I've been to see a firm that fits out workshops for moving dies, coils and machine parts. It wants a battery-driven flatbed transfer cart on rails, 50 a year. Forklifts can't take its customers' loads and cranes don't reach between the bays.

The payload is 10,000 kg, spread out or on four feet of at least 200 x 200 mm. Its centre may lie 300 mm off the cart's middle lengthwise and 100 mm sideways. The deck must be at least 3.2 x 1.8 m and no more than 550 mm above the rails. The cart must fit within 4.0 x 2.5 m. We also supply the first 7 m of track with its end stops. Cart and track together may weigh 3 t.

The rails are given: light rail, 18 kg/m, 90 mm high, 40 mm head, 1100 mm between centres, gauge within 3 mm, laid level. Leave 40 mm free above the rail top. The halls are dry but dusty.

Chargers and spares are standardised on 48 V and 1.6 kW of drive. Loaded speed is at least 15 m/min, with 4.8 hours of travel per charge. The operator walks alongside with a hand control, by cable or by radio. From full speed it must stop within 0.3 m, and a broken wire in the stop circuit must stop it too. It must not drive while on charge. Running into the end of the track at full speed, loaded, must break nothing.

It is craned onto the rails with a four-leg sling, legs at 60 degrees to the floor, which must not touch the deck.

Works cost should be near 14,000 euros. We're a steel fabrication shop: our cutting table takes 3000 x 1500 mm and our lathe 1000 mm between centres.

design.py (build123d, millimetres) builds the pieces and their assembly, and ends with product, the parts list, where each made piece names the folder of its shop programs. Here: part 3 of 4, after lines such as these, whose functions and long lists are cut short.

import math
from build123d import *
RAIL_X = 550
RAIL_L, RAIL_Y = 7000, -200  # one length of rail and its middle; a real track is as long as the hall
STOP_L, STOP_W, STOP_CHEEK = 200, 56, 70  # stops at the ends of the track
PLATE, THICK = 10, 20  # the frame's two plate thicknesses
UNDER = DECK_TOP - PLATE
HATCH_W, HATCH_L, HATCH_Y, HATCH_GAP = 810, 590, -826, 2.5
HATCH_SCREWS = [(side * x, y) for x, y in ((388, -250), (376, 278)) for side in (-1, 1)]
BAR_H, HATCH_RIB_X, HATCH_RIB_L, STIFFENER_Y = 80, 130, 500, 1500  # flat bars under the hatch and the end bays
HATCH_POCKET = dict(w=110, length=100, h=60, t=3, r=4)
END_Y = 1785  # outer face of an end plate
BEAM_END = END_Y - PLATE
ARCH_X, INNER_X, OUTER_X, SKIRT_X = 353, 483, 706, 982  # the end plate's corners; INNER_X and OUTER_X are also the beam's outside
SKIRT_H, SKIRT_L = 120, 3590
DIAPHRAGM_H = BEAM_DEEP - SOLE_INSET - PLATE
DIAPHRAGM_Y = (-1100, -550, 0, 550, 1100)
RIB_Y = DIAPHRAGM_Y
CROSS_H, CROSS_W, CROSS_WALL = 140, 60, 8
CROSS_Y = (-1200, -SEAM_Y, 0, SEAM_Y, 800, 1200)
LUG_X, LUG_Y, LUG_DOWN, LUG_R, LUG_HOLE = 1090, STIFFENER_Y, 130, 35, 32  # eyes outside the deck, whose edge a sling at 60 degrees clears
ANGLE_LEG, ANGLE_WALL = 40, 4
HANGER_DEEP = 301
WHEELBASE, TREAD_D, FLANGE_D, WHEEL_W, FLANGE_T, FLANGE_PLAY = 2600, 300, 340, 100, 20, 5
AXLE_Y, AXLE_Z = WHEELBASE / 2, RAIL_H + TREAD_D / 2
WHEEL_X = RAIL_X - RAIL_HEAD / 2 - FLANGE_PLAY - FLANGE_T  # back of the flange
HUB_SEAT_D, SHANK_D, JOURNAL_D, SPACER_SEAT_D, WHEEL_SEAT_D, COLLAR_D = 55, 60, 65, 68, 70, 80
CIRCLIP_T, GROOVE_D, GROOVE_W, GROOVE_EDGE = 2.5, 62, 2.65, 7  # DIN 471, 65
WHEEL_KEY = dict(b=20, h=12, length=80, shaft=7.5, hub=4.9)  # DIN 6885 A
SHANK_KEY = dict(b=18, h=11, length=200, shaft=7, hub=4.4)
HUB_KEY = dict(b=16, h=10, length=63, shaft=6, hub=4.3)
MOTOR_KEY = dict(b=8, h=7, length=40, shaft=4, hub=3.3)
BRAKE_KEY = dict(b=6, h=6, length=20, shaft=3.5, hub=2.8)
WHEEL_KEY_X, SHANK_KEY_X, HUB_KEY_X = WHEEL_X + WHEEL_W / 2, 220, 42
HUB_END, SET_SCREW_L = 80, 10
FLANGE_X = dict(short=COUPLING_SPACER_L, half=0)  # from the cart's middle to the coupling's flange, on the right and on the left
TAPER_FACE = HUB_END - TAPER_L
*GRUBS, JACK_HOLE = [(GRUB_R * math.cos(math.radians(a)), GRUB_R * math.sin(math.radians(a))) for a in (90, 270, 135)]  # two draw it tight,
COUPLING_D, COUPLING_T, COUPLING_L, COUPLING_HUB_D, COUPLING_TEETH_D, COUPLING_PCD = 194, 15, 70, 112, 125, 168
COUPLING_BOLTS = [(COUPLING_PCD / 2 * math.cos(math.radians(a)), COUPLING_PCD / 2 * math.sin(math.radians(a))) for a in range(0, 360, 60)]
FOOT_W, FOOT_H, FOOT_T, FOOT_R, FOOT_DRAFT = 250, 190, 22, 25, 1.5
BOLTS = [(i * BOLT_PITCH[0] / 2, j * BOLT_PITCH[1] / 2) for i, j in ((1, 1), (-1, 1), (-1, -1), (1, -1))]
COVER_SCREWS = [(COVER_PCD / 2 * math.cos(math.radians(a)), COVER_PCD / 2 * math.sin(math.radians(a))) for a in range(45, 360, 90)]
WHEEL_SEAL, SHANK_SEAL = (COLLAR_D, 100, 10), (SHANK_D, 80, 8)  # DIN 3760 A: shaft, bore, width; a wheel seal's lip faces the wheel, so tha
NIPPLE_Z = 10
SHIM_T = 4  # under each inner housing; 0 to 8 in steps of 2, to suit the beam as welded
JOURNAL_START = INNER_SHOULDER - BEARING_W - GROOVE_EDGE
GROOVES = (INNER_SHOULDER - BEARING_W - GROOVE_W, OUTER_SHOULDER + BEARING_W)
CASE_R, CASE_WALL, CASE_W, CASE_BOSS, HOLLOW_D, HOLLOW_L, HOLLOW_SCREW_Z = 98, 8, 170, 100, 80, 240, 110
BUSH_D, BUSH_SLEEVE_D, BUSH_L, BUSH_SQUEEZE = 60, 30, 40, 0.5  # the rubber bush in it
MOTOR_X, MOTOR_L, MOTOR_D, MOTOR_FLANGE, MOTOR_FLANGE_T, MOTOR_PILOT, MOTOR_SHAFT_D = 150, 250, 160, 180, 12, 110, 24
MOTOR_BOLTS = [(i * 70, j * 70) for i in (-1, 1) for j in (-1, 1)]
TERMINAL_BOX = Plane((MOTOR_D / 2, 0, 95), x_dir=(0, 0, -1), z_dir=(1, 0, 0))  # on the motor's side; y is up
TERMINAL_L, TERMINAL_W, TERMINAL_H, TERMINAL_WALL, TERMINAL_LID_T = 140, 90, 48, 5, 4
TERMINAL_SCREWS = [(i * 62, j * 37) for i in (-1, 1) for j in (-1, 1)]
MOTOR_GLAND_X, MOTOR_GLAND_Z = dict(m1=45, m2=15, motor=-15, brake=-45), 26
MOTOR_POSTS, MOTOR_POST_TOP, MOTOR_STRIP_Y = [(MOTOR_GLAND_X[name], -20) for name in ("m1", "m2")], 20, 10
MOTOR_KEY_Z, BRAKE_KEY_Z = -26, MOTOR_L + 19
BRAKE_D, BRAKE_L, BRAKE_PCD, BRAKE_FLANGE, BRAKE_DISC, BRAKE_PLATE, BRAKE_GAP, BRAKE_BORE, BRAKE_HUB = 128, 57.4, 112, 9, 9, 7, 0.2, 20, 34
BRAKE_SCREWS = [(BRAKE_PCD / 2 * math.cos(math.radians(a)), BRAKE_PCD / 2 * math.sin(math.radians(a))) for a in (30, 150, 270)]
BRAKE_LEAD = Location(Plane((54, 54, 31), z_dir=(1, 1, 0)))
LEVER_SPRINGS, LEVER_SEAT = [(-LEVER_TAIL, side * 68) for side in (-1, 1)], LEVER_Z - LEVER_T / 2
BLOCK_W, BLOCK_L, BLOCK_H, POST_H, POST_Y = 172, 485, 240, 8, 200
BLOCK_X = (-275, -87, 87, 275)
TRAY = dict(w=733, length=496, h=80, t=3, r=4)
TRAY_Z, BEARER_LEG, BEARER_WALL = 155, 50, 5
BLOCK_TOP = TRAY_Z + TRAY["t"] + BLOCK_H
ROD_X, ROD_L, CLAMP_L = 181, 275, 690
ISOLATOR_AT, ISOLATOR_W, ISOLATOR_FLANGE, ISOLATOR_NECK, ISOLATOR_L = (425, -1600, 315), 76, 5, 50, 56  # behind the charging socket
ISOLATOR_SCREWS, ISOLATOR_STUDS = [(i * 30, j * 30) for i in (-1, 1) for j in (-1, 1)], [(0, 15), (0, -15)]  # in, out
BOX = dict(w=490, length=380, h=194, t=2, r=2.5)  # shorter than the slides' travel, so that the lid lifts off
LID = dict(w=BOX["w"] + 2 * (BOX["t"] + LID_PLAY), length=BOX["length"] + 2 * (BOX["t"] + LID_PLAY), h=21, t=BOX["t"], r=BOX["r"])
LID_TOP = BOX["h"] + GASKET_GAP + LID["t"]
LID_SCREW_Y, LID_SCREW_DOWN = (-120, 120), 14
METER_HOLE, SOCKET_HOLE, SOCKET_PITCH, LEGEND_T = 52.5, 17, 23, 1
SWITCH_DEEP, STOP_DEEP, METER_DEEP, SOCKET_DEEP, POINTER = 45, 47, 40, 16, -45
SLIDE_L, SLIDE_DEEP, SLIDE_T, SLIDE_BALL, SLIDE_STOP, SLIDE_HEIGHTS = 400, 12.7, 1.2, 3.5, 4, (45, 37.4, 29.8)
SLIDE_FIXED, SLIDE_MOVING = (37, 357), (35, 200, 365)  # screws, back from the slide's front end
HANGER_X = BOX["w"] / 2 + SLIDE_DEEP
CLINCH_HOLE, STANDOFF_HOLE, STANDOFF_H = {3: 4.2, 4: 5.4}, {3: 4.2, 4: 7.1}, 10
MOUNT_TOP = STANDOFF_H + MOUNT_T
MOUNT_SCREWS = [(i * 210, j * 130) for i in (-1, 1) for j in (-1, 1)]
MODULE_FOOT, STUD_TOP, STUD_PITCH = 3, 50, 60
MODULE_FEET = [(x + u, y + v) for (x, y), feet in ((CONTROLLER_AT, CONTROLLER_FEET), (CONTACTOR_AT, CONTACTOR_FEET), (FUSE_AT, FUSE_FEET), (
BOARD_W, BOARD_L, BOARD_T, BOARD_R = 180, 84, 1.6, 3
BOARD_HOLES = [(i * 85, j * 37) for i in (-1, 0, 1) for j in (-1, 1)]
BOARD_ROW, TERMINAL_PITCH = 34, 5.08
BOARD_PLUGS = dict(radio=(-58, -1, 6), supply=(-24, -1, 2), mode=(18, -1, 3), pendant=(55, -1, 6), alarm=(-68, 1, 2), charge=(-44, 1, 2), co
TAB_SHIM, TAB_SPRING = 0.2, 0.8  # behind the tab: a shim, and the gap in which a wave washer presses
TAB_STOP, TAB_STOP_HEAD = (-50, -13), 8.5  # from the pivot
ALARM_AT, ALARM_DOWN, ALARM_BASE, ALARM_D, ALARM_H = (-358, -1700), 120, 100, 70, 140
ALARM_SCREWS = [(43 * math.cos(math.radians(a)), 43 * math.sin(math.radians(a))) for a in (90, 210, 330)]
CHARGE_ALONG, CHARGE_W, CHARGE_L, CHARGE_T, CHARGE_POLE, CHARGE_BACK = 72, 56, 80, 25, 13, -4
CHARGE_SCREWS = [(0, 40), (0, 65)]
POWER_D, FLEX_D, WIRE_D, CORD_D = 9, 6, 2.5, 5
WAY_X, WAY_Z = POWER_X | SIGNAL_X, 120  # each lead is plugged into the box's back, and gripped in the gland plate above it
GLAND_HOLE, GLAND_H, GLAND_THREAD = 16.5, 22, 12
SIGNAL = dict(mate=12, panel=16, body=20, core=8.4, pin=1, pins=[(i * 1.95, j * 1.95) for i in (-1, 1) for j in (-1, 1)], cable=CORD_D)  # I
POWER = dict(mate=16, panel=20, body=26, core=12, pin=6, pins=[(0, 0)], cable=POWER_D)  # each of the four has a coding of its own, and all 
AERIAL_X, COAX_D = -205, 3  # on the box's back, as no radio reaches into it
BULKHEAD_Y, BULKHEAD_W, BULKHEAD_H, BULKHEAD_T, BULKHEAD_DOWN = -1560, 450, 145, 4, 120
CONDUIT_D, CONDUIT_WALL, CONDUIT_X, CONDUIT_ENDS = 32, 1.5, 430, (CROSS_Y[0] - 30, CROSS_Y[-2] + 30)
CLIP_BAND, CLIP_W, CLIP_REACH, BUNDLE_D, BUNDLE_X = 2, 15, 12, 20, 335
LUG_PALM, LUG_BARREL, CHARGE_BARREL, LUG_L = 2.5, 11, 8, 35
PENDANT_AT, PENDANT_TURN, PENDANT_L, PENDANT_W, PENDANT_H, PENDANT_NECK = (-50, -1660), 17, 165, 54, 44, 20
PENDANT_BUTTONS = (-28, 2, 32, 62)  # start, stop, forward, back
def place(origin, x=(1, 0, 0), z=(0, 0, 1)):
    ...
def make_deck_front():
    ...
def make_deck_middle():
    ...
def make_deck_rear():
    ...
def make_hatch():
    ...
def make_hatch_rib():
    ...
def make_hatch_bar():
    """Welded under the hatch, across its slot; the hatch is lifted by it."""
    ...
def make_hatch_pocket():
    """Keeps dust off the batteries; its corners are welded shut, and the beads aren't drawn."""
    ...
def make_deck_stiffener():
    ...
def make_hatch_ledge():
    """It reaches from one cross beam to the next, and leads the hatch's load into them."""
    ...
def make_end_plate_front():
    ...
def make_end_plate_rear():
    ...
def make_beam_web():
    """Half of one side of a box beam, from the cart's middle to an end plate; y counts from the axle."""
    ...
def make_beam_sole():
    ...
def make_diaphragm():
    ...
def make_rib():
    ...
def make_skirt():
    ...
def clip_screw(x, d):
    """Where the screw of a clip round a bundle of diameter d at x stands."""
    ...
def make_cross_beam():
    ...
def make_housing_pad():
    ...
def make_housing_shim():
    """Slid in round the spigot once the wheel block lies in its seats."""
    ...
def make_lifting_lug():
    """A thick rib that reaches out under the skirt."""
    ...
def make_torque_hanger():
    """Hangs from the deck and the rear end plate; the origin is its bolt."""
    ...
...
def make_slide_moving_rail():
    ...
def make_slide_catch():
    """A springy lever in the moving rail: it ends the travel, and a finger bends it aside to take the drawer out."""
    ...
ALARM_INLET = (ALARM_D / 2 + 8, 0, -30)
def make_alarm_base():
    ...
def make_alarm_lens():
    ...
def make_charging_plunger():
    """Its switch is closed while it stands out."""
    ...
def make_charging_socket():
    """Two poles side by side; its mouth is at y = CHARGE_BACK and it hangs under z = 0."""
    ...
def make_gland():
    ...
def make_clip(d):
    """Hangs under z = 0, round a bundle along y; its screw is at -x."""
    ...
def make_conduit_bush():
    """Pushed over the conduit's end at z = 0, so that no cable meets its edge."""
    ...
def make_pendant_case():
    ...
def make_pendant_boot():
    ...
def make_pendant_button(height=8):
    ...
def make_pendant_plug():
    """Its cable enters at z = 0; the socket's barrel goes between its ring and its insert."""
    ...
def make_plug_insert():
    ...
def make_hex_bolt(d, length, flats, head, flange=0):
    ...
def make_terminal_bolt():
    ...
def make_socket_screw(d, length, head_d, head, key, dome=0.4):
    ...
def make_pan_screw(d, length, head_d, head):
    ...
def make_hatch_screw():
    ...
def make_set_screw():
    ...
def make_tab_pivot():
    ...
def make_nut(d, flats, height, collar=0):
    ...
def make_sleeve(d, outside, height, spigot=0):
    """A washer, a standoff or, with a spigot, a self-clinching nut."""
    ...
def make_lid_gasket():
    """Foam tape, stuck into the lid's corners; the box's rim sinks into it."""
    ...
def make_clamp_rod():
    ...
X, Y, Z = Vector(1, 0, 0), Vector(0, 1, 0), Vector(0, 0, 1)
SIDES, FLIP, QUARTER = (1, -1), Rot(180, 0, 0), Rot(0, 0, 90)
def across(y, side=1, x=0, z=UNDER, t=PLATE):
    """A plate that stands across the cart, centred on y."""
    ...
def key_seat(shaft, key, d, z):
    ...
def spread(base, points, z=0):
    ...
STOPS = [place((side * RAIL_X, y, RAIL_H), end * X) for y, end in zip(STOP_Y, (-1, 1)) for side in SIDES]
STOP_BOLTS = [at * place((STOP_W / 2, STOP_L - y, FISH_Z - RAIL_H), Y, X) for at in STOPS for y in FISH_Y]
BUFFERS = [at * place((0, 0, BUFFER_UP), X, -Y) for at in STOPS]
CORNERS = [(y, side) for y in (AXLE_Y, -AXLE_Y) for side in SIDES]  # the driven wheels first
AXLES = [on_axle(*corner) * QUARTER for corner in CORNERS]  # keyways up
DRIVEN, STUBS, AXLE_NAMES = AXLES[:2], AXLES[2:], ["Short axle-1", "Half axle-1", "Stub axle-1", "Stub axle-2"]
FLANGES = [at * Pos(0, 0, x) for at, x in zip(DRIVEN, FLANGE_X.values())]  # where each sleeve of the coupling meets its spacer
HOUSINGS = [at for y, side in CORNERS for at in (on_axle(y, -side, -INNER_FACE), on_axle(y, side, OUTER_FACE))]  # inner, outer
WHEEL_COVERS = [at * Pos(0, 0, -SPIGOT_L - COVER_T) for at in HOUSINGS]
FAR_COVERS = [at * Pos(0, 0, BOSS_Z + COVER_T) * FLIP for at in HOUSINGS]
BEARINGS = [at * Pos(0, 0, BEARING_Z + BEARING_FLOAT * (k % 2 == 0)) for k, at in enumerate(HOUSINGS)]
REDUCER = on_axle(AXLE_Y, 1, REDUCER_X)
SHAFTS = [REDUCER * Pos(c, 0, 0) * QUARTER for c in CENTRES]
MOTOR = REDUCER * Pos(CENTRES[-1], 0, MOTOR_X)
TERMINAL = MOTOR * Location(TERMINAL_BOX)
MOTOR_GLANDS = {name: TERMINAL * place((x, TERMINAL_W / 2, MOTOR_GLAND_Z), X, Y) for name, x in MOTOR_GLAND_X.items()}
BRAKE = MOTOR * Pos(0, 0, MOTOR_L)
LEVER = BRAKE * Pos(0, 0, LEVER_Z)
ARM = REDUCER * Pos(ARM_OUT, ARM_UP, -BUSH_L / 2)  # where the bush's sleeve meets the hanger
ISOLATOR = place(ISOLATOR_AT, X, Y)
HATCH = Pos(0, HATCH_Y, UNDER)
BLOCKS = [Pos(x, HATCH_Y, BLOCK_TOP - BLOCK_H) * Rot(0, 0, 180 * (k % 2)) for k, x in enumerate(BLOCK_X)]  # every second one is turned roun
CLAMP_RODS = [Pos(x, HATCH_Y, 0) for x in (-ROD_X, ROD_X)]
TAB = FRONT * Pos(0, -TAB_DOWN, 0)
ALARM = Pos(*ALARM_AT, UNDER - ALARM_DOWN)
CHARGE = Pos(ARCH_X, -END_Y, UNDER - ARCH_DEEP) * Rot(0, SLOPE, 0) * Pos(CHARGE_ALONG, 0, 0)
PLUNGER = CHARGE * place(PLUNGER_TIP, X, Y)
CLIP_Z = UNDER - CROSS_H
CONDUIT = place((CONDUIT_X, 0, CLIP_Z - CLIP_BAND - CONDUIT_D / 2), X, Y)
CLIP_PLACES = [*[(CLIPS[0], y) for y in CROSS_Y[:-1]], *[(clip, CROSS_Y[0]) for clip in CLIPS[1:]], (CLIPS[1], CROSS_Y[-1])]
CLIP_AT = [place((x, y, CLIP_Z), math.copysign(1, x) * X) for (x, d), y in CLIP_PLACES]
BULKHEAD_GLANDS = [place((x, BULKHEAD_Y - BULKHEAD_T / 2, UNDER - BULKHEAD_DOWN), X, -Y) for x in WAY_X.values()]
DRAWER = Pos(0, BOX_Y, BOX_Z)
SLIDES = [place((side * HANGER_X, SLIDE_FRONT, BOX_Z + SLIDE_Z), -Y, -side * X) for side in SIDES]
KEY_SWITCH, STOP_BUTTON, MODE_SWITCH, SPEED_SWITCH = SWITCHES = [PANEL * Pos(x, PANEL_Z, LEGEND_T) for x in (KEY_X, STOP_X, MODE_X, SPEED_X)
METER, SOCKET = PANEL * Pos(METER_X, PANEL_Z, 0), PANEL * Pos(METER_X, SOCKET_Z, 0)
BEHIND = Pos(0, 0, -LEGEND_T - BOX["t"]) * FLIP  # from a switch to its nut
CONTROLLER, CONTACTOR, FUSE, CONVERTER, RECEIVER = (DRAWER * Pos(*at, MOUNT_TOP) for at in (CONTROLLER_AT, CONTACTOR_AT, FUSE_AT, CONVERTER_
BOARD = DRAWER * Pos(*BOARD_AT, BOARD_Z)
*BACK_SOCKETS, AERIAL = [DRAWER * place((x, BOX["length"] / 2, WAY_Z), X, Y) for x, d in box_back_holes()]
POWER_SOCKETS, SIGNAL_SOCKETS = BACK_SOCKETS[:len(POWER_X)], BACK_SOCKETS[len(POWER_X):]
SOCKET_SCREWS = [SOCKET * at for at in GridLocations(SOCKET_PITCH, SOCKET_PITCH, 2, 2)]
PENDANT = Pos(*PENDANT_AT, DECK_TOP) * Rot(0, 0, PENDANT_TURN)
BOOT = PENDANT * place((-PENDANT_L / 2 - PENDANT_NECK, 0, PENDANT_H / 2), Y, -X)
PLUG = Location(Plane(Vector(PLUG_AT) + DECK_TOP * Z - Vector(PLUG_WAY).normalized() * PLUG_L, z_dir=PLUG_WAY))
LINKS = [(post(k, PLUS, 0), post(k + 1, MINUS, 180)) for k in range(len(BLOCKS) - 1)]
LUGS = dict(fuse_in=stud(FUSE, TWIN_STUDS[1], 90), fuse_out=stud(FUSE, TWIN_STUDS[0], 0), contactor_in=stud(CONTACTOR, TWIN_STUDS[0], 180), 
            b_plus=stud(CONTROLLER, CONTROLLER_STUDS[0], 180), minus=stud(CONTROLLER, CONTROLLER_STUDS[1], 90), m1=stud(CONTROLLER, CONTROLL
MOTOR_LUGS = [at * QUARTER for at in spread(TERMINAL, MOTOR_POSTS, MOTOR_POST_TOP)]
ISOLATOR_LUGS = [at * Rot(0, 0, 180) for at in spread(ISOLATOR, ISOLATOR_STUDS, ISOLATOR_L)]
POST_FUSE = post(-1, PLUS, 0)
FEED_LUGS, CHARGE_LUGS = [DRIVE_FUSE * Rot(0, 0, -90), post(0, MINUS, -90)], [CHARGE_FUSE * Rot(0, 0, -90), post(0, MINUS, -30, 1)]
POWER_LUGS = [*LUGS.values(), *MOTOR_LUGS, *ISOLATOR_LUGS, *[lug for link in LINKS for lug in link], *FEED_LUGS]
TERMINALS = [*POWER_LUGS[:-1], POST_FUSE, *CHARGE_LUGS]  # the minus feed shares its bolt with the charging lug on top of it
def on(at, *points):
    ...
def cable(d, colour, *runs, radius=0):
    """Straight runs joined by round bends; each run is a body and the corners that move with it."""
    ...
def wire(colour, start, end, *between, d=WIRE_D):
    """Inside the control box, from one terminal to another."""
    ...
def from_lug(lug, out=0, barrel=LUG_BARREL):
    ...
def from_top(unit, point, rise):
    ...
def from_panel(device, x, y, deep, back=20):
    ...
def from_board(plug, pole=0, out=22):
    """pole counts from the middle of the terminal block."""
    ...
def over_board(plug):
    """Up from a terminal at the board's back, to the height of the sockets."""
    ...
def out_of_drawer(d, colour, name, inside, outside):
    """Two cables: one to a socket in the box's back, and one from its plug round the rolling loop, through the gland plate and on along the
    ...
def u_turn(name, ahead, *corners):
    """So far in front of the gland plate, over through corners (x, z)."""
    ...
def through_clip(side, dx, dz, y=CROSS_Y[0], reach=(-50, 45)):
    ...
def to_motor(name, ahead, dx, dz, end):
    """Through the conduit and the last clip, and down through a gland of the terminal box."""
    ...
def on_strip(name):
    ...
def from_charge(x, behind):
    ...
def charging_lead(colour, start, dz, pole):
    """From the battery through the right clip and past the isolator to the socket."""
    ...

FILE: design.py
def power_cables():
    isolator_in, isolator_out = (from_lug(lug, 36) for lug in ISOLATOR_LUGS)
    brake_lead, interlock = on(BRAKE * BRAKE_LEAD, (0, 0, 0), (0, 0, 70)), from_charge(0, 20)
    return [
        *[cable(POWER_D, "black", ("cart", *from_lug(a), *from_lug(b))) for a, b in LINKS],
        cable(POWER_D, "red", ("cart", *from_lug(FEED_LUGS[0], 24), *reversed(through_clip(1, 5.3, 0)), *reversed(isolator_in))),
        *out_of_drawer(POWER_D, "red", "plus", from_lug(LUGS["fuse_in"], 22), [*u_turn("plus", 90, (WAY_X["plus"], UNDER - 35)), (isolator_out[1].X, ISOLATOR_AT[1], UNDER - 35), *reversed(isolator_out)]),
        *out_of_drawer(POWER_D, "black", "minus", from_lug(LUGS["minus"], 22), [*u_turn("minus", 62, (WAY_X["motor"], UNDER - 65), (-BUNDLE_X, UNDER - 65)), *through_clip(-1, 0, -5.3), *reversed(from_lug(FEED_LUGS[1], 24))]),
        *[wire("red", from_lug(LUGS[a]), from_lug(LUGS[b]), d=POWER_D) for a, b in (("fuse_out", "contactor_in"), ("contactor_out", "b_plus"))],
        *out_of_drawer(POWER_D, "black", "m1", from_lug(LUGS["m1"], 22), to_motor("m1", 82, 4.8, -6.5, from_lug(MOTOR_LUGS[1])[0])),
        *out_of_drawer(POWER_D, "black", "m2", from_lug(LUGS["m2"], 22), to_motor("m2", 62, -4.8, -6.5, from_lug(MOTOR_LUGS[0])[0])),
        *out_of_drawer(CORD_D, "grey", "motor", over_board("motor"), to_motor("motor", 102, 0, 2, on_strip("motor"))),
        cable(CORD_D, "grey", ("cart", *brake_lead, (on_strip("brake").X, on_strip("brake").Y, brake_lead[1].Z), on_strip("brake"))),
        *out_of_drawer(CORD_D, "grey", "alarm", over_board("alarm"), [*u_turn("alarm", BULKHEAD_Y - ALARM_AT[1]), *on(ALARM, Vector(ALARM_INLET) + 60 * X, ALARM_INLET)]),
        *out_of_drawer(CORD_D, "grey", "charge", over_board("charge"), [*u_turn("charge", BULKHEAD_Y - interlock[1].Y, (interlock[1].X, UNDER - BULKHEAD_DOWN)), *reversed(interlock)]),
        charging_lead("red", from_lug(CHARGE_LUGS[0], 24, CHARGE_BARREL), 3.3, -1),
        charging_lead("black", [*from_lug(CHARGE_LUGS[1], 90, CHARGE_BARREL), (BLOCK_X[-1], HATCH_Y - POST_Y - 62, BLOCK_TOP + 15)], -3.3, 1),
    ]


def control_wires():
    posts, plugs = CONVERTER_POSTS, CONTROLLER_PLUGS
    return [
        wire("red", from_top(FUSE, FUSE_TAP, 88), from_panel(KEY_SWITCH, 0, 15, SWITCH_DEEP)),
        wire("red", from_panel(KEY_SWITCH, 0, -15, SWITCH_DEEP, 60), from_top(CONVERTER, posts["in_plus"], 50)),
        wire("red", from_top(CONVERTER, posts["in_plus"], 73), from_panel(METER, -8, 0, METER_DEEP)),
        wire("black", from_top(CONVERTER, posts["in_minus"], 73), from_panel(METER, 8, 0, METER_DEEP)),
        wire("black", from_top(CONVERTER, posts["in_minus"], 30), from_top(CONTROLLER, plugs["minus"], 22)),
        wire("red", from_top(CONVERTER, posts["in_plus"], 30), from_top(CONTROLLER, plugs["key"], 22)),
        wire("orange", from_top(CONVERTER, posts["out_plus"], 100), from_panel(STOP_BUTTON, 0, 15, STOP_DEEP, 50)),
        wire("orange", from_panel(STOP_BUTTON, 0, -15, STOP_DEEP), from_board("supply", -0.5)),
        wire("blue", from_top(CONVERTER, posts["out_minus"], 22), from_board("supply", 0.5, 18), *on(BOARD, (BOARD_PLUGS["supply"][0] + TERMINAL_PITCH / 2, -BOARD_ROW - 18, 57))),
        wire("orange", from_panel(MODE_SWITCH, -10, -15, SWITCH_DEEP, 14), from_board("mode", -1, 28)),
        wire("orange", from_panel(MODE_SWITCH, -10, -15, SWITCH_DEEP, 11), from_panel(MODE_SWITCH, 10, -15, SWITCH_DEEP, 11)),
        *[wire("white", from_panel(MODE_SWITCH, x, 15, SWITCH_DEEP, 22), from_board("mode", pole)) for x, pole in ((-10, 0), (10, 1))],
        *[wire("white", from_panel(SPEED_SWITCH, 10, y, SWITCH_DEEP), from_top(CONTROLLER, plugs[pin], 65 + y)) for y, pin in ((15, "speed_a"), (-15, "speed_b"))],
        *[wire("white", from_board("coil", pole, 18), from_top(CONTACTOR, tab, 36 + 8 * pole), *on(BOARD, (BOARD_PLUGS["coil"][0] + pole * TERMINAL_PITCH, BOARD_ROW + 18, 69 + 8 * pole))) for pole, tab in zip((0.5, -0.5), CONTACTOR_TABS)],
        wire("grey", from_panel(SOCKET, 0, 0, SOCKET_DEEP, 22), from_board("pendant", out=32), d=CORD_D),
        wire("grey", from_top(RECEIVER, RECEIVER_PLUG, 28), from_board("radio", out=26), *on(BOARD, (BOARD_PLUGS["radio"][0], -BOARD_ROW - 26, 63)), d=CORD_D),
        wire("black", from_top(RECEIVER, RECEIVER_COAX, WAY_Z - MOUNT_TOP - RECEIVER_COAX[2]), from_panel(AERIAL, 0, 0, GLAND_THREAD), d=COAX_D),
        wire("grey", from_top(CONTROLLER, plugs["drive"], 22), from_board("drive", out=24), *on(BOARD, (BOARD_PLUGS["drive"][0], BOARD_ROW + 24, 65)), d=CORD_D),
    ]


# ======== Pieces, copies and steps for the product

def made(name, material="mild steel S235", finish="#f5b400 paint"):
    return {name: {"folder": name.lower().replace(" ", "_"), "material": material, "finish": finish}}


def thread(d, pitch, start, end, male=False):
    return {"male": male, "d": d, "pitch": pitch, "from": start, "to": end}


def bought(name, material, finish, grams, *threads):
    return {"bought": name, "material": material, "finish": finish, "grams": grams, **({"threads": threads} if threads else {})}


def terminals(points, top):
    return [thread(8, 1.25, (x, y, top), (x, y, top - 17)) for x, y in points]


def copies(name, *numbers):
    return [f"{name}-{n}" for n in numbers]


def run(name, first, last):
    return copies(name, *range(first, last + 1))


def put(names, way=None, travel=0):
    """One step of the assembly: a name or a list of them, the way it comes from and how far."""
    return {"put": [names] if isinstance(names, str) else names, **({"from": way, "travel": travel} if travel else {})}


def group(name, *steps):
    return {"group": name, "steps": steps}


def placed(steps):
    """All copies that these steps put."""
    return [name for step in steps for name in (placed(step["steps"]) if "group" in step else step["put"]) if name[0] != "@"]


def joined(kind, *pairs):
    """Each pair is a copy or a list of them, and the copy or as many copies that they are joined to."""
    listed = lambda names, n=1: [names] * n if isinstance(names, str) else names
    return [[a, b, kind] for these, those in pairs for a, b in zip(listed(these, len(listed(those))), listed(those, len(listed(these))))]


def frame_steps():
    """Welded upside down on the deck, then painted and fitted out. The pads come last, so that no later weld draws them out of line."""
    return [
        put("Deck middle-1"), put("Deck front-1", -Y, 50), put("Deck rear-1", Y, 50), put("Hatch ledge-1", -Z, 50),
        put(copies("Beam web", 1, 5), -Z, 50), put(copies("Beam web", 2, 6), -Z, 450), put(run("Diaphragm", 1, 10), -Z, 450),
        put(copies("Beam web", 3, 7), -Z, 450), put(copies("Beam web", 4, 8), -Z, 450), put(run("Beam sole", 1, 2), -Z, 50),
        put(run("Cross beam", 1, 6), -Z, 450), put(run("Deck stiffener", 1, 2), -Z, 450), put("End plate front-1", -Y, 50), put("End plate rear-1", Y, 50),
        put(run("Rib", 1, 10), -Z, 450), put("Skirt-1", X, 50), put("Skirt-2", -X, 50),
        put(run("Lifting lug", 1, 4), -Z, 450), put("Torque hanger-1", -Z, 450), put([*run("Box hanger right", 1, 2), *run("Box hanger left", 1, 2)], -Z, 450),
        put("Gland plate-1", -Z, 450), put("Alarm bracket-1", -Z, 350), put("Socket bracket-1", -Z, 250), put("Isolator bracket-1", -Z, 250),
        put("Tray bearer-1", -Z, 80), put("Battery tray-1") | {"path": [60 * Y, -120 * Z]}, put("Tray bearer-2", -Z, 80), put(run("Housing pad", 1, 8), -Z, 300),
    ]


def fitting_out():
    socket_down = on(CHARGE, (0, 0, -1))[0] - CHARGE.position
    return [
        group("conduit", put("Conduit-1"), *[put(clip, -Y, 2100) for clip in reversed(run("Conduit clip", 1, 5))], put("Conduit bush-1", -Y, 20), put("Conduit bush-2", Y, 20)),
        put("@conduit") | {"path": [-20 * Z, 720 * Y, -320 * Z]},
        put(run("Cable clip", 1, 3), -Z, 320), put(run("Clip bolt", 1, 8), -Z, 30),
        put(run("Gland", 1, 7), -Y, 30), put(run("Gland nut", 1, 7), Y, 20),
        put(["Isolator body-1", "Isolator knob-1"], Y, 50), put(run("Isolator screw", 1, 4), Y, 70), put(run("Cable lug", 11, 12), Y, 20), put(run("Terminal bolt", 11, 12), Y, 25),
        put(["Alarm base-1", "Alarm lens-1"], -Z, 330), put(run("Alarm screw", 1, 3), -Z, 25),
        put(["Charging socket-1", "Charging plunger-1"], socket_down, 60), put(run("Socket screw", 1, 2), socket_down, 45),
        put(["Slide fixed rail-1", "Slide middle rail-1"], -X, 60), put(run("Slide screw", 1, 2), -X, 20),
        put(["Slide fixed rail-2", "Slide middle rail-2"], X, 60), put(run("Slide screw", 3, 4), X, 20),
    ]


def bearing_steps(n, way, far_cover, shank=0):
    """Housing n goes on its axle from way, over so much shank, with the cover toward the wheel already on it. A cone on the journal leads its seal on, and comes out through the empty seat."""
    return [
        group(f"housing {n}", put(f"Bearing housing-{n}"), put(f"Grease nipple-{n}", Z, 20), put(f"Wheel cover-{n}", -way, 30), put(f"Wheel seal-{n}", -way, 20), put(run("Cover screw", 4 * n - 3, 4 * n), -way, 35)),
        put(f"@housing {n}", way, shank + 90), put([f"Bearing outer ring-{n}", f"Bearing inner ring-{n}"], way, shank + 70), put(f"Circlip-{n}", way, shank + 30),
        put(far_cover, way, shank + 40), put(run("Cover screw", 4 * n + 29, 4 * n + 32), way, 35),
    ]


def wheel_block(n, *more):
    """Built on the bench and laid into the seats of the upturned frame, with the shim's thickness to spare; the outer housing is bolted first."""
    out = CORNERS[n - 1][1] * X
    if n <= len(DRIVEN):
        shank_l = JOURNAL_START - [*FLANGE_X.values()][n - 1]
        inner = [group(f"shank cover {n}", put(f"Shank cover-{n}"), put(f"Shank seal-{n}", -out, 20)), *bearing_steps(2 * n - 1, -out, f"@shank cover {n}", shank_l), put(f"Hub key-{n}", Z, 20)]
    else:
        inner = bearing_steps(2 * n - 1, -out, f"Inner cap-{n - len(DRIVEN)}")
    return [
        group(f"wheel block {n}", put(AXLE_NAMES[n - 1]), put(f"Wheel key-{n}", Z, 20), put(f"Wheel-{n}", out, 280), put(f"Wheel spacer-{n}", out, 180), *inner, *bearing_steps(2 * n, out, f"End cap-{n}"), *more),
        put(f"@wheel block {n}", -Z, 320), put(run("Housing bolt", 8 * n - 3, 8 * n), out, 55), put(f"Housing shim-{n}", -Z, 220), put(run("Housing bolt", 8 * n - 7, 8 * n - 4), -out, 55),
    ]


def coupling_end(n):
    """Hub and sleeve slide onto the axle with the bush loose in them; its two screws are then drawn to 48 N m."""
    return put([f"Coupling hub-{n}", f"Coupling sleeve-{n}", f"Taper bush-{n}", *run("Taper screw", 2 * n - 1, 2 * n)], -CORNERS[n - 1][1] * X, 100)

def coupling_bolts(n):
    """The bolts come from the spacer's side, and the nuts from the sleeve's."""
    out, first = CORNERS[n - 1][1] * X, 6 * n - 5
    return [step for name, way in (("Coupling bolt", -60 * out), ("Coupling nut", 60 * out))
            for step in (put(f"{name}-{first}") | {"path": [way, -80 * Y, -320 * Z]}, put(run(name, first + 1, first + 5)) | {"path": [way, -320 * Z]})]


def running_gear():
    """The reducer goes in between the axles' ends, and slides on its axle until the hanger's bolt is tight; its set screws come after."""
    return [
        *wheel_block(3), *wheel_block(4), *wheel_block(2, put("Shank key-1", Z, 20)), *wheel_block(1, coupling_end(1)),
        group("reducer", put(["Reducer case-1", "Reducer output-1", "Reducer third shaft-1", "Reducer second shaft-1", "Reducer input-1"]), put(["Torque bush-1", "Bush sleeve-1"], X, 50)),
        put("@reducer") | {"path": [360 * X, -320 * Z]},
        put("Hanger washer-1", X, 20), put("Hanger bolt-1", X, 100), put("Hanger washer-2", -X, 35), put("Hanger nut-1", -X, 35), put(run("Set screw", 1, 2), -Y, 25),
        coupling_end(2), put("Coupling spacer-1", -Z, 320), *coupling_bolts(1), *coupling_bolts(2),
        group("motor", put(["Motor stator-1", "Motor rotor-1"]), put(["Motor key-1", "Brake key-1"], Z, 20), put(["Brake body-1", "Brake plate-1", "Brake disc-1", "Brake lever-1", *run("Lever spring", 1, 2)], X, 60), put(run("Brake screw", 1, 3), X, 80), put(run("Gland", 8, 11), Z, 20)),
        put("@motor") | {"path": [70 * X, -320 * Z]}, put(copies("Motor bolt", 1, 3)) | {"path": [40 * X, -200 * Z]}, put(copies("Motor bolt", 2, 4)) | {"path": [40 * X, 40 * Z, 400 * Y]},
        put(run("Cable lug", 9, 10), Y, 40), put(run("Terminal bolt", 9, 10), Y, 50), put("Terminal lid-1", Y, 20), put(run("Terminal lid screw", 1, 4), Y, 20),
    ]


def battery_steps():
    """Blocks 1 and 3 stand with their plus toward the rear, 2 and 4 toward the control end. The string must read 48 V before its feeds go on."""
    return [
        group("right rod", put("Clamp rod-2"), put("Rod nut-2", -Z, 30)), put("@right rod", Z, 450), group("left rod", put("Clamp rod-1"), put("Rod nut-1", -Z, 30)), put("@left rod", Z, 450), put(run("Rod nut", 3, 4), -Z, 30),
        put(copies("Battery", 1, 3), Z, 450), put(copies("Battery", 2, 4), Z, 450), put("Battery clamp-1", Z, 200), put(run("Clamp nut", 1, 2), Z, 30),
        put([*run("Cable lug", 13, 18), "Cable lug-20", "Post fuse-1"], Z, 200), put(["Cable lug-19", *run("Charge lug", 1, 2)], Z, 200), put(run("Terminal bolt", 13, 22), Z, 40),
    ]


def drawer_steps():
    """Built and wired on the bench."""
    heads = [["Key switch head-1", "Key switch barrel-1"], ["Stop button body-1", "Stop button head-1"], *[[f"Selector head-{n}", f"Selector handle-{n}"] for n in (1, 2)]]
    return [
        put("Control box-1"), put("Box side-1", X, 20), put("Box side-2", -X, 20), put(run("Clinch nut", 1, 5), -X, 20), put(run("Clinch nut", 6, 10), X, 20), put(run("Socket nut", 1, 4), Y, 20), put(run("Plate standoff", 1, 4), -Z, 20),
        group("mounting plate", put("Mounting plate-1"), put(run("Board standoff", 1, 6), -Z, 20), put("Relay board-1", Z, 30), put(run("Small screw", 1, 6), Z, 20),
              put(["Motor controller-1", "Contactor-1", "Fuse block-1", "Converter-1", "Radio receiver-1"], Z, 30), put(run("Module screw", 1, 12), Z, 20), put(run("Cable lug", 1, 8), Z, 20), put(run("Terminal bolt", 1, 8), Z, 25)),
        put("@mounting plate", Z, 200), put(run("Module screw", 13, 16), Z, 20),
        put([*run("Power socket", 1, 4), *run("Signal socket", 1, 3), "Aerial-1"], Y, 30), put([*run("Power socket nut", 1, 4), *run("Gland nut", 8, 11)], -Y, 20),
        put(run("Legend plate", 1, 4), -Y, 20), *[put(head, -Y, 30) for head in heads], put(run("Switch nut", 1, 4), Y, 25),
        put(["Key switch contacts-1", "Stop button contacts-1", *run("Selector contacts", 1, 2)], Y, 20), {"put": ["Spare key-1"], "in_place": "threaded"},
        put("Battery meter-1", -Y, 50), put("Meter nut-1", Y, 45), put("Pendant socket-1", -Y, 30), put(run("Small screw", 7, 10), -Y, 20), put(["Bridging ring-1", "Bridging insert-1"], -Y, 20),
        put(["Slide moving rail-1", "Slide catch-1"], X, 20), put(run("Slide screw", 5, 7), X, 20), put(["Slide moving rail-2", "Slide catch-2"], -X, 20), put(run("Slide screw", 8, 10), -X, 20),
        group("lid", put("Box lid-1"), put("Lid gasket-1", -Z, 30)), put("@lid", Z, 30), put(run("Lid screw", 1, 2), X, 20), put(run("Lid screw", 3, 4), -X, 20),
    ]


def closing_steps():
    return [
        put("Tab stop-1", -Y, 20), group("tab", put("Tab pivot-1"), put("Tab-1", Y, 25), put("Tab washer-1", Y, 20), put("Tab shim-1", Y, 20)), put("@tab", -Y, 25),
        group("hatch", put("Hatch-1"), put(run("Hatch rib", 1, 2), -Z, 20), put("Hatch bar-1", -Z, 20), put("Hatch pocket-1", -Z, 20)), put("@hatch", Z, 110), put(run("Hatch screw", 1, 4), Z, 30),
        put(["Pendant case-1", "Pendant boot-1", "Pendant start button-1", "Pendant stop button-1", *run("Pendant travel button", 1, 2)], Z, 50), put(["Pendant plug-1", "Plug insert-1"], Z, 50),
    ]


def axle_body(*corners):
    return [*[AXLE_NAMES[n - 1] for n in corners], *[f"{name}-{n}" for n in corners for name in ("Wheel", "Wheel key", "Wheel spacer")],
            *[f"{name}-{k}" for n in corners for k in (2 * n - 1, 2 * n) for name in ("Bearing inner ring", "Circlip")]]


def welds():
    """MAG fillet welds. The pads of each pair of wheels are clamped on a mandrel, and the box hangers on a gauge, while they are welded."""
    # the butt joints of deck and webs are bevelled by hand, welded through and ground flush; the bevels aren't drawn
    webs = lambda *numbers: copies("Beam web", *numbers)
    return joined(
        "weld", (["Deck front-1", "Deck rear-1"], "Deck middle-1"), ("Hatch ledge-1", ["Deck front-1", *run("Cross beam", 1, 2)]), ([*run("Hatch rib", 1, 2), "Hatch bar-1", "Hatch pocket-1"], "Hatch-1"),
        ("Deck stiffener-1", ["Deck rear-1", *webs(1, 5)]), ("Deck stiffener-2", ["Deck front-1", *webs(2, 6)]),
        (webs(1, 3, 5, 7), "Deck rear-1"), (webs(2, 4, 6, 8), "Deck front-1"), (run("Beam web", 1, 8), "Deck middle-1"), (webs(1, 3, 5, 7), webs(2, 4, 6, 8)),
        (run("Diaphragm", 1, 10), webs(2, 2, 2, 1, 1, 6, 6, 6, 5, 5)), (run("Diaphragm", 1, 10), 2 * ["Deck front-1", "Deck front-1", "Deck middle-1", "Deck rear-1", "Deck rear-1"]),
        ("Beam sole-1", webs(1, 2, 3, 4)), ("Beam sole-2", webs(5, 6, 7, 8)),
        (run("Cross beam", 1, 6), webs(2, 2, 2, 1, 1, 1)), (run("Cross beam", 1, 6), webs(6, 6, 6, 5, 5, 5)), (run("Cross beam", 1, 6), 2 * ["Deck front-1"] + ["Deck middle-1"] + 3 * ["Deck rear-1"]), (copies("Cross beam", 2, 4), "Deck middle-1"),
        ("End plate front-1", ["Deck front-1", *webs(2, 4, 6, 8)]), ("End plate rear-1", ["Deck rear-1", *webs(1, 3, 5, 7)]),
        (run("Rib", 1, 10), webs(4, 4, 4, 3, 3, 8, 8, 8, 7, 7)), (run("Rib", 1, 10), 2 * ["Deck front-1", "Deck front-1", "Deck middle-1", "Deck rear-1", "Deck rear-1"]), (run("Rib", 1, 10), 5 * ["Skirt-1"] + 5 * ["Skirt-2"]),
        *[(skirt, ["Deck front-1", "Deck middle-1", "Deck rear-1", "End plate front-1", "End plate rear-1"]) for skirt in run("Skirt", 1, 2)],
        (run("Lifting lug", 1, 4), webs(3, 4, 7, 8)), (run("Lifting lug", 1, 4), 2 * ["Deck rear-1", "Deck front-1"]), (run("Lifting lug", 1, 4), copies("Skirt", 1, 1, 2, 2)),
        (run("Housing pad", 1, 8), webs(1, 3, 5, 7, 2, 4, 6, 8)), ("Torque hanger-1", ["Deck rear-1", "End plate rear-1"]), ("Isolator bracket-1", "Beam web-2"), (run("Box side", 1, 2), "Control box-1"),
        (["Box hanger right-2", "Box hanger left-2", "Gland plate-1"], "Deck front-1"), (["Box hanger right-1", "Box hanger left-1", "Alarm bracket-1", "Socket bracket-1"], "End plate front-1"),
        (run("Tray bearer", 1, 2), "Beam web-2"), (run("Tray bearer", 1, 2), "Beam web-6"), (run("Tray bearer", 1, 2), "Battery tray-1"))


def hinge(name, at, axis, on="cart", **more):
    return {"name": name, "type": "hinge", "on": on, "moves": name, "at": at.position, "axis": axis, **more}


def slide(name, at, axis, travel, on="cart", **more):
    return {**hinge(name, at, axis, on, range=travel, **more), "type": "slide"}


if __name__ == "__main__":
    rail, wheel_stop, web, sole, diaphragm, rib, skirt, cross_beam = make_rail(), make_wheel_stop(), make_beam_web(), make_beam_sole(), make_diaphragm(), make_rib(), make_skirt(), make_cross_beam()
    pad, lifting_lug, hanger_right, hanger_left, bearer = make_housing_pad(), make_lifting_lug(), make_box_hanger_right(), make_box_hanger_left(), make_tray_bearer()
    wheel, stub_axle, spacer, housing, shim, inner_cap = make_wheel(), make_stub_axle(), make_wheel_spacer(), make_bearing_housing(), make_housing_shim(), make_inner_cap()
    wheel_cover, shank_cover, end_cap, outer_ring, inner_ring = make_wheel_cover(), make_shank_cover(), make_end_cap(), make_bearing_outer_ring(), make_bearing_inner_ring()
    wheel_seal, shank_seal, circlip, nipple = make_shaft_seal(*WHEEL_SEAL), make_shaft_seal(*SHANK_SEAL), make_circlip(), make_grease_nipple()
    wheel_key, hub_key, set_screw, battery, cable_lug = make_key(WHEEL_KEY), make_key(HUB_KEY), make_set_screw(), make_battery(), make_cable_lug()
    housing_bolt, cover_screw, motor_bolt = make_hex_bolt(16, 50, 21, 14.4, 35), make_hex_bolt(8, 25, 13, 5.3), make_hex_bolt(10, 30, 16, 6.4)
    terminal_bolt, clip_bolt, brake_screw = make_terminal_bolt(), make_hex_bolt(6, 12, 10, 4), make_socket_screw(6, 70, 10, 6, 5)
    socket_screw, lid_screw, hatch_screw = make_socket_screw(5, 35, 8.5, 5, 4), make_socket_screw(4, 8, 7.6, 2.2, 2.5, 1.8), make_hatch_screw()
    slide_screw, module_screw, board_screw, alarm_screw = make_pan_screw(4, 6, 8, 1.5), make_pan_screw(4, 8, 8, 3.1), make_pan_screw(3, 6, 5.6, 2.4), make_pan_screw(4, 16, 8, 3.1)
    washer, clinch_nut, rod_nut, clamp_rod = make_sleeve(17, 30, 3), make_sleeve(4, 7.9, 2, CLINCH_HOLE[4]), make_nut(8, 13, 6.8), make_clamp_rod()
    plate_standoff, board_standoff = make_sleeve(4, STANDOFF_HOLE[4], STANDOFF_H), make_sleeve(3, STANDOFF_HOLE[3], STANDOFF_H)
    gland, gland_nut, conduit_clip, cable_clip = make_gland(), make_nut(16, 22, 5), make_clip(CONDUIT_D), make_clip(BUNDLE_D)
    fixed_rail, middle_rail, moving_rail, slide_catch = make_slide_fixed_rail(), make_slide_middle_rail(), make_slide_moving_rail(), make_slide_catch()
    legend, switch_nut, selector_head, handle, selector_contacts = make_legend_plate(), make_panel_nut(22, 28.6), make_switch_head(23), make_selector_handle(), make_contact_blocks(2, SWITCH_DEEP)
    button, conduit_bush, stiffener, hatch_rib, charge_lug = make_pendant_button(), make_conduit_bush(), make_deck_stiffener(), make_hatch_rib(), make_cable_lug(CHARGE_BARREL)
    long_bolt, lock_nut, clamp_nut, socket_nut = make_hex_bolt(16, 80, 24, 10), make_nut(16, 24, 14.8, 4.8), make_nut(8, 13, 6.8, 2.4), make_sleeve(3, 6.3, 1.5, CLINCH_HOLE[3])
    buffer, coupling_hub, coupling_sleeve, coupling_bolt, coupling_nut = make_buffer(), make_coupling_hub(), make_coupling_sleeve(), make_hex_bolt(10, 45, 16, 6.4), make_nut(10, 16, 8.4, 3)
    power_socket, power_plug, power_nut, signal_socket, signal_plug = make_lead_socket(POWER), make_lead_plug(POWER), make_nut(POWER["panel"], 24, 5), make_lead_socket(SIGNAL), make_lead_plug(SIGNAL)
    taper_bush, taper_screw, lever_spring = make_taper_bush(), make_taper_screw(), make_lever_spring()
    box_side, isolator_screw, terminal_lid_screw = make_box_side(), make_socket_screw(5, 12, 8.5, 5, 4), make_pan_screw(4, 12, 8, 3.1)
    hanger_y = (-BEAM_END, -BEAM_END + SLIDE_FIXED[1] - SLIDE_FIXED[0])

    assembly = Compound(children=[
        *[Pos(side * RAIL_X, RAIL_Y, 0) * rail for side in SIDES],  # Rail
        *[at * wheel_stop for at in STOPS],  # Wheel stop
        *[at * long_bolt for at in STOP_BOLTS],  # Stop bolt
        *[at * Pos(0, 0, -STOP_W) * FLIP * lock_nut for at in STOP_BOLTS],  # Stop nut
        *[at * buffer for at in BUFFERS],  # Buffer

        Pos(0, 0, UNDER) * make_deck_front(),  # Deck front-1
        Pos(0, 0, UNDER) * make_deck_middle(),  # Deck middle-1
        Pos(0, 0, UNDER) * make_deck_rear(),  # Deck rear-1
        HATCH * Pos(0, 0, -PLATE) * make_hatch_ledge(),  # Hatch ledge-1
        *[place((side * x - end * PLATE / 2, 0, AXLE_Z), end * Y, end * X) * web for side in SIDES for x in (INNER_X + PLATE / 2, OUTER_X - PLATE / 2) for end in SIDES],  # Beam web
        *[across(y, 1, side * (INNER_X + OUTER_X) / 2, UNDER - DIAPHRAGM_H / 2) * diaphragm for side in SIDES for y in DIAPHRAGM_Y],  # Diaphragm
        *[place((side * (INNER_X + OUTER_X) / 2, 0, UNDER - DIAPHRAGM_H - PLATE), Y) * sole for side in SIDES],  # Beam sole
        *[across(y, z=UNDER - CROSS_H / 2, t=CROSS_W) * cross_beam for y in CROSS_Y],  # Cross beam
        *[across(end * STIFFENER_Y, z=UNDER - BAR_H / 2, t=0) * stiffener for end in SIDES],  # Deck stiffener
        across(PLATE / 2 - END_Y) * make_end_plate_front(),  # End plate front-1
        across(END_Y - PLATE / 2) * make_end_plate_rear(),  # End plate rear-1
        *[across(y, side) * rib for side in SIDES for y in RIB_Y],  # Rib
        *[place((side * (SKIRT_X + PLATE / 2), 0, UNDER - SKIRT_H / 2), Y, X) * skirt for side in SIDES],  # Skirt
        *[at * Pos(0, 0, -THICK - SHIM_T * (k % 2 == 0)) * pad for k, at in enumerate(HOUSINGS)],  # Housing pad
        *[across(end * LUG_Y, side, t=THICK) * lifting_lug for side in SIDES for end in SIDES],  # Lifting lug
        ARM * Pos(0, 0, -THICK) * make_torque_hanger(),  # Torque hanger-1
        *[place((HANGER_X, y, UNDER - HANGER_DEEP), Z, Y) * hanger_right for y in hanger_y],  # Box hanger right
        *[place((-HANGER_X, y, UNDER - HANGER_DEEP), Z, -X) * hanger_left for y in hanger_y],  # Box hanger left
        *[place((0, HATCH_Y - end * (TRAY["length"] / 2 + BEARER_WALL), TRAY_Z - BEARER_WALL), end * X) * bearer for end in SIDES],  # Tray bearer
        Pos(0, HATCH_Y, TRAY_Z) * make_battery_tray(),  # Battery tray-1
        across(BULKHEAD_Y, t=BULKHEAD_T) * make_gland_plate(),  # Gland plate-1
        ALARM * make_alarm_bracket(),  # Alarm bracket-1
        CHARGE * make_socket_bracket(),  # Socket bracket-1
        ISOLATOR * Pos(0, 0, -PLATE) * make_isolator_bracket(),  # Isolator bracket-1

        DRIVEN[0] * make_short_axle(),  # Short axle-1
        DRIVEN[1] * make_half_axle(),  # Half axle-1
        *[at * stub_axle for at in STUBS],  # Stub axle
        *[key_seat(at, WHEEL_KEY, WHEEL_SEAT_D, WHEEL_KEY_X) * wheel_key for at in AXLES],  # Wheel key
        key_seat(DRIVEN[1], SHANK_KEY, SHANK_D, SHANK_KEY_X) * make_key(SHANK_KEY),  # Shank key-1
        *[key_seat(at, HUB_KEY, HUB_SEAT_D, HUB_KEY_X) * hub_key for at in FLANGES],  # Hub key
        *[at * Pos(0, 0, WHEEL_X) * wheel for at in AXLES],  # Wheel
        *[at * Pos(0, 0, WHEEL_X + WHEEL_W) * spacer for at in AXLES],  # Wheel spacer
        *[at * Pos(0, 0, z) * circlip for at in AXLES for z in (GROOVES[0] + GROOVE_W - CIRCLIP_T, GROOVES[1])],  # Circlip
        *[at * Pos(0, 0, -SHIM_T) * shim for at in HOUSINGS[::2]],  # Housing shim
        *[at * housing for at in HOUSINGS],  # Bearing housing
        *[at * outer_ring for at in BEARINGS],  # Bearing outer ring
        *[at * inner_ring for at in BEARINGS],  # Bearing inner ring
        *[at * wheel_cover for at in WHEEL_COVERS],  # Wheel cover
        *[at * shank_cover for at in FAR_COVERS[:4:2]],  # Shank cover
        *[at * inner_cap for at in FAR_COVERS[4::2]],  # Inner cap
        *[at * end_cap for at in FAR_COVERS[1::2]],  # End cap
        *[at * Pos(0, 0, 0.5 + WHEEL_SEAL[2]) * FLIP * wheel_seal for at in WHEEL_COVERS],  # Wheel seal
        *[at * Pos(0, 0, 0.5) * shank_seal for at in FAR_COVERS[:4:2]],  # Shank seal
        *[at * FLIP * cover_screw for cover in WHEEL_COVERS + FAR_COVERS for at in spread(cover, COVER_SCREWS)],  # Cover screw
        *[at * place((0, FOOT_H / 2, NIPPLE_Z), X, Y) * nipple for at in HOUSINGS],  # Grease nipple
        *[at * housing_bolt for base in HOUSINGS for at in spread(base, BOLTS, FOOT_T)],  # Housing bolt
        *[at * taper_bush for at in FLANGES],  # Taper bush
        *[at * FLIP * taper_screw for flange in FLANGES for at in spread(flange, GRUBS, TAPER_FACE)],  # Taper screw
        *[at * coupling_hub for at in FLANGES],  # Coupling hub
        *[at * coupling_sleeve for at in FLANGES],  # Coupling sleeve
        DRIVEN[0] * make_coupling_spacer(),  # Coupling spacer-1
        *[at * FLIP * coupling_bolt for flange in FLANGES for at in spread(flange, COUPLING_BOLTS, -COUPLING_T)],  # Coupling bolt
        *[at * coupling_nut for flange in FLANGES for at in spread(flange, COUPLING_BOLTS, COUPLING_T)],  # Coupling nut
        *[SHAFTS[0] * place((0, SHANK_D / 2 + SET_SCREW_L, side * HOLLOW_SCREW_Z), X, Y) * set_screw for side in SIDES],  # Set screw

        REDUCER * make_reducer_case(),  # Reducer case-1
        SHAFTS[0] * make_reducer_output(),  # Reducer output-1
        SHAFTS[1] * make_reducer_third_shaft(),  # Reducer third shaft-1
        SHAFTS[2] * make_reducer_second_shaft(),  # Reducer second shaft-1
        SHAFTS[3] * make_reducer_input(),  # Reducer input-1
        MOTOR * make_motor_stator(),  # Motor stator-1
        MOTOR * QUARTER * make_motor_rotor(),  # Motor rotor-1
        key_seat(MOTOR * QUARTER, MOTOR_KEY, MOTOR_SHAFT_D, MOTOR_KEY_Z) * make_key(MOTOR_KEY),  # Motor key-1
        key_seat(MOTOR * QUARTER, BRAKE_KEY, BRAKE_BORE, BRAKE_KEY_Z) * make_key(BRAKE_KEY),  # Brake key-1
        *[at * motor_bolt for at in spread(MOTOR, MOTOR_BOLTS, MOTOR_FLANGE_T)],  # Motor bolt
        TERMINAL * Pos(0, 0, TERMINAL_H) * make_terminal_lid(),  # Terminal lid-1
        *[at * terminal_lid_screw for at in spread(TERMINAL, TERMINAL_SCREWS, TERMINAL_H + TERMINAL_LID_T)],  # Terminal lid screw
        BRAKE * make_brake_body(),  # Brake body-1
        BRAKE * make_brake_plate(),  # Brake plate-1
        BRAKE * QUARTER * make_brake_disc(),  # Brake disc-1
        LEVER * make_brake_lever(),  # Brake lever-1
        *[at * lever_spring for at in spread(BRAKE, LEVER_SPRINGS, BRAKE_FLANGE)],  # Lever spring
        *[at * brake_screw for at in spread(BRAKE, BRAKE_SCREWS, BRAKE_L)],  # Brake screw
        ARM * make_torque_bush(),  # Torque bush-1
        ARM * make_sleeve(17, BUSH_SLEEVE_D, BUSH_L),  # Bush sleeve-1
        *[ARM * Pos(0, 0, z) * washer for z in (BUSH_L, -THICK - 3)],  # Hanger washer
        ARM * Pos(0, 0, BUSH_L + 3) * make_hex_bolt(16, 90, 24, 10),  # Hanger bolt-1
        ARM * Pos(0, 0, -THICK - 3) * FLIP * lock_nut,  # Hanger nut-1

        *[at * battery for at in BLOCKS],  # Battery
        *[at * Pos(0, 0, TRAY_Z - 12 + ROD_L) * clamp_rod for at in CLAMP_RODS],  # Clamp rod
        *[at * seat * rod_nut for seat in (Pos(0, 0, TRAY_Z + TRAY["t"]), Pos(0, 0, TRAY_Z) * FLIP) for at in CLAMP_RODS],  # Rod nut
        *[at * Pos(0, 0, BLOCK_TOP + ANGLE_WALL) * clamp_nut for at in CLAMP_RODS],  # Clamp nut
        Pos(0, HATCH_Y - (ANGLE_LEG + ANGLE_WALL) / 2, BLOCK_TOP) * make_battery_clamp(),  # Battery clamp-1
        POST_FUSE * make_post_fuse(),  # Post fuse-1
        ISOLATOR * make_isolator_body(),  # Isolator body-1
        ISOLATOR * make_isolator_knob(),  # Isolator knob-1
        *[at * isolator_screw for at in spread(ISOLATOR, ISOLATOR_SCREWS, ISOLATOR_FLANGE)],  # Isolator screw
        *[at * cable_lug for at in POWER_LUGS],  # Cable lug
        *[at * charge_lug for at in CHARGE_LUGS],  # Charge lug
        *[at * Pos(0, 0, LUG_PALM) * terminal_bolt for at in TERMINALS],  # Terminal bolt
        CONDUIT * make_conduit(),  # Conduit-1
        *[CONDUIT * Pos(0, 0, end) * turned * conduit_bush for end, turned in zip(CONDUIT_ENDS, (FLIP, Rot()))],  # Conduit bush
        *[at * conduit_clip for at in CLIP_AT[:-3]],  # Conduit clip
        *[at * cable_clip for at in CLIP_AT[-3:]],  # Cable clip
        *[Pos(clip_screw(*clip), y, CLIP_Z - CLIP_BAND) * FLIP * clip_bolt for clip, y in CLIP_PLACES],  # Clip bolt
        *[at * gland for at in (*BULKHEAD_GLANDS, *MOTOR_GLANDS.values())],  # Gland
        *[at * Pos(0, 0, -t) * FLIP * gland_nut for glands, t in ((BULKHEAD_GLANDS, BULKHEAD_T), ([*SIGNAL_SOCKETS, AERIAL], BOX["t"])) for at in glands],  # Gland nut
        ALARM * make_alarm_base(),  # Alarm base-1
        ALARM * make_alarm_lens(),  # Alarm lens-1
        *[at * FLIP * alarm_screw for at in spread(ALARM, ALARM_SCREWS, -6)],  # Alarm screw
        CHARGE * make_charging_socket(),  # Charging socket-1
        PLUNGER * make_charging_plunger(),  # Charging plunger-1
        *[at * FLIP * socket_screw for at in spread(CHARGE, CHARGE_SCREWS, -CHARGE_T)],  # Socket screw

        HATCH * make_hatch(),  # Hatch-1
        *[HATCH * place((side * HATCH_RIB_X, 0, -BAR_H / 2), Y, X) * hatch_rib for side in SIDES],  # Hatch rib
        *[at * hatch_screw for at in spread(HATCH, HATCH_SCREWS, PLATE - 0.04)],  # Hatch screw
        HATCH * make_hatch_bar(),  # Hatch bar-1
        HATCH * Pos(0, 0, -HATCH_POCKET["h"]) * make_hatch_pocket(),  # Hatch pocket-1
        TAB * make_sleeve(8, 14, TAB_SHIM),  # Tab shim-1
        TAB * Pos(0, 0, TAB_SHIM + TAB_SPRING - 0.5) * make_sleeve(8.4, 16, 0.5),  # Tab washer-1
        TAB * Pos(0, 0, TAB_SHIM + TAB_SPRING) * make_tab(),  # Tab-1
        TAB * make_tab_pivot(),  # Tab pivot-1
        TAB * Pos(*TAB_STOP, 0) * make_socket_screw(5, 10, TAB_STOP_HEAD, 5, 4),  # Tab stop-1

        *[at * fixed_rail for at in SLIDES],  # Slide fixed rail
        *[at * middle_rail for at in SLIDES],  # Slide middle rail
        *[at * moving_rail for at in SLIDES],  # Slide moving rail
        *[at * slide_catch for at in SLIDES],  # Slide catch
        *[at * Pos(-x, 0, SLIDE_T) * slide_screw for at in SLIDES for x in SLIDE_FIXED],  # Slide screw
        *[at * Pos(-x, 0, SLIDE_DEEP - SLIDE_T) * FLIP * slide_screw for at in SLIDES for x in SLIDE_MOVING],  # Slide screw
        DRAWER * make_control_box(),  # Control box-1
        *[DRAWER * place((x, 0, 0), Y, X) * box_side for x in (BOX["w"] / 2 - BOX["t"], -BOX["w"] / 2)],  # Box side
        DRAWER * Pos(0, 0, LID_TOP) * FLIP * make_box_lid(),  # Box lid-1
        DRAWER * Pos(0, 0, LID_TOP - LID["t"]) * FLIP * make_lid_gasket(),  # Lid gasket-1
        *[DRAWER * place((side * (BOX["w"] / 2 - BOX["t"]), y, z), Y, -side * X) * clinch_nut for side in SIDES for y, z in box_side_holes()],  # Clinch nut
        *[DRAWER * place((side * LID["w"] / 2, y, LID_TOP - LID_SCREW_DOWN), Y, side * X) * lid_screw for side in SIDES for y in LID_SCREW_Y],  # Lid screw
        *[at * plate_standoff for at in spread(DRAWER, MOUNT_SCREWS)],  # Plate standoff
        DRAWER * Pos(0, 0, STANDOFF_H) * make_mounting_plate(),  # Mounting plate-1

        *[at * board_standoff for at in spread(BOARD, BOARD_HOLES, -STANDOFF_H)],  # Board standoff
        BOARD * make_relay_board(),  # Relay board-1
        CONTROLLER * make_motor_controller(),  # Motor controller-1
        CONTACTOR * make_contactor(),  # Contactor-1
        FUSE * make_fuse_block(),  # Fuse block-1
        CONVERTER * make_converter(),  # Converter-1
        RECEIVER * make_radio_receiver(),  # Radio receiver-1
        AERIAL * make_aerial(),  # Aerial-1
        *[at * power_socket for at in POWER_SOCKETS],  # Power socket
        *[at * Pos(0, 0, -BOX["t"]) * FLIP * power_nut for at in POWER_SOCKETS],  # Power socket nut
        *[at * power_plug for at in POWER_SOCKETS],  # Power plug
        *[at * signal_socket for at in SIGNAL_SOCKETS],  # Signal socket
        *[at * signal_plug for at in SIGNAL_SOCKETS],  # Signal plug
        *[at * module_screw for at in spread(DRAWER, MODULE_FEET, MOUNT_TOP + MODULE_FOOT) + spread(DRAWER, MOUNT_SCREWS, MOUNT_TOP)],  # Module screw
        *[at * board_screw for at in spread(BOARD, BOARD_HOLES, BOARD_T) + [at * Pos(0, 0, 2) for at in SOCKET_SCREWS]],  # Small screw
        *[at * Pos(0, 0, -BOX["t"]) * FLIP * socket_nut for at in SOCKET_SCREWS],  # Socket nut
        *[at * Pos(0, 0, -LEGEND_T) * legend for at in SWITCHES],  # Legend plate
        *[at * BEHIND * switch_nut for at in SWITCHES],  # Switch nut
        KEY_SWITCH * make_switch_head(19),  # Key switch head-1
        KEY_SWITCH * make_key_barrel(),  # Key switch barrel-1
        KEY_SWITCH * Pos(0, 0, KEY_RING_Z) * make_spare_key(),  # Spare key-1
        KEY_SWITCH * make_contact_blocks(1, SWITCH_DEEP),  # Key switch contacts-1
        STOP_BUTTON * make_stop_body(),  # Stop button body-1
        STOP_BUTTON * make_stop_head(),  # Stop button head-1
        STOP_BUTTON * make_contact_blocks(1, STOP_DEEP),  # Stop button contacts-1
        *[at * selector_head for at in SWITCHES[2:]],  # Selector head
        *[at * handle for at in SWITCHES[2:]],  # Selector handle
        *[at * selector_contacts for at in SWITCHES[2:]],  # Selector contacts
        METER * make_battery_meter(),  # Battery meter-1
        METER * Pos(0, 0, -BOX["t"]) * FLIP * make_panel_nut(52, 62),  # Meter nut-1
        SOCKET * make_pendant_socket(),  # Pendant socket-1
        SOCKET * make_bridging_ring(),  # Bridging ring-1
        SOCKET * make_bridging_insert(),  # Bridging insert-1

        PENDANT * make_pendant_case(),  # Pendant case-1
        BOOT * make_pendant_boot(),  # Pendant boot-1
        PENDANT * Pos(PENDANT_BUTTONS[0], 0, PENDANT_H - 4) * make_pendant_button(4),  # Pendant start button-1
        PENDANT * Pos(PENDANT_BUTTONS[1], 0, PENDANT_H - 4) * button,  # Pendant stop button-1
        *[PENDANT * Pos(x, 0, PENDANT_H - 4) * button for x in PENDANT_BUTTONS[2:]],  # Pendant travel button
        PLUG * make_pendant_plug(),  # Pendant plug-1
        PLUG * make_plug_insert(),  # Plug insert-1
    ])

    reducer, motor = "shaft-mounted helical reducer, 3 stages, 71 to 1, 1600 N m, hollow shaft 60, oil filled", "DC traction motor 48 V, 1.6 kW, 1500 rpm, 40 A, flange 180, with thermal switch and terminal box"
    brake, drawer_slide = "motor brake, spring-applied, 16 N m, coil 24 V 30 W, keyed bore 20, with spring-return hand release", "telescopic ball slide, three rails, 400 long, 400 travel, 45 kg a pair"
    key_switch, selector = "key switch with metal bezel, 22 mm, off and on, 1 NO, 10 A", "selector switch with metal bezel, 22 mm, 2 positions, 1 NO + 1 NC, 10 A"
    stop_button, pendant = "emergency stop switch 22 mm, 38 mm mushroom head, twist release, 1 NC, 10 A", "crane pendant station with start, stop and 2 travel buttons, all spring-return, 24 V, IP65"
    roller_bearing, alarm, plug = "spherical roller bearing 22213 W33, 65 x 120 x 31", "sound and light alarm 24 V 5 W, 90 dB, red", "circular connector M20 x 1, cable plug, 7 poles, 5 A"
    coupling, bush = "double-flex spacer gear coupling, 2200 N m, 300 between shaft ends, flange 194, grease filled, with keyed taper clamping bushes 2525, bore 55", "bonded rubber bush 60 x 30, steel sleeve 17 x 30 x 40, 8 kN"
    isolator, charge_socket = "battery isolator switch, 1 pole, 48 V 250 A, lockable, M8 terminals", "battery connector 2 poles, 175 A, grey, with a normally closed interlock contact that the plug opens"
    bridging_plug = "circular connector M20 x 1, bridging plug, 7 poles, 1 and 2 linked"
    barrel_thread = thread(22, 1.5, (0, 0, -2), (0, 0, -16), male=True)
    motor_threads = [*[thread(6, 1, (x, y, MOTOR_L), (x, y, MOTOR_L - 16)) for x, y in BRAKE_SCREWS], *[thread(d, pitch, *on(Location(TERMINAL_BOX), *ends)) for d, pitch, *ends in (
        *[(8, 1.25, (x, y, MOTOR_POST_TOP), (x, y, MOTOR_POST_TOP - 17)) for x, y in MOTOR_POSTS], *[(4, 0.7, (x, y, TERMINAL_H), (x, y, TERMINAL_H - 12)) for x, y in TERMINAL_SCREWS],
        *[(16, 1.5, (x, TERMINAL_W / 2, MOTOR_GLAND_Z), (x, TERMINAL_W / 2 - TERMINAL_WALL, MOTOR_GLAND_Z)) for x in MOTOR_GLAND_X.values()])]]
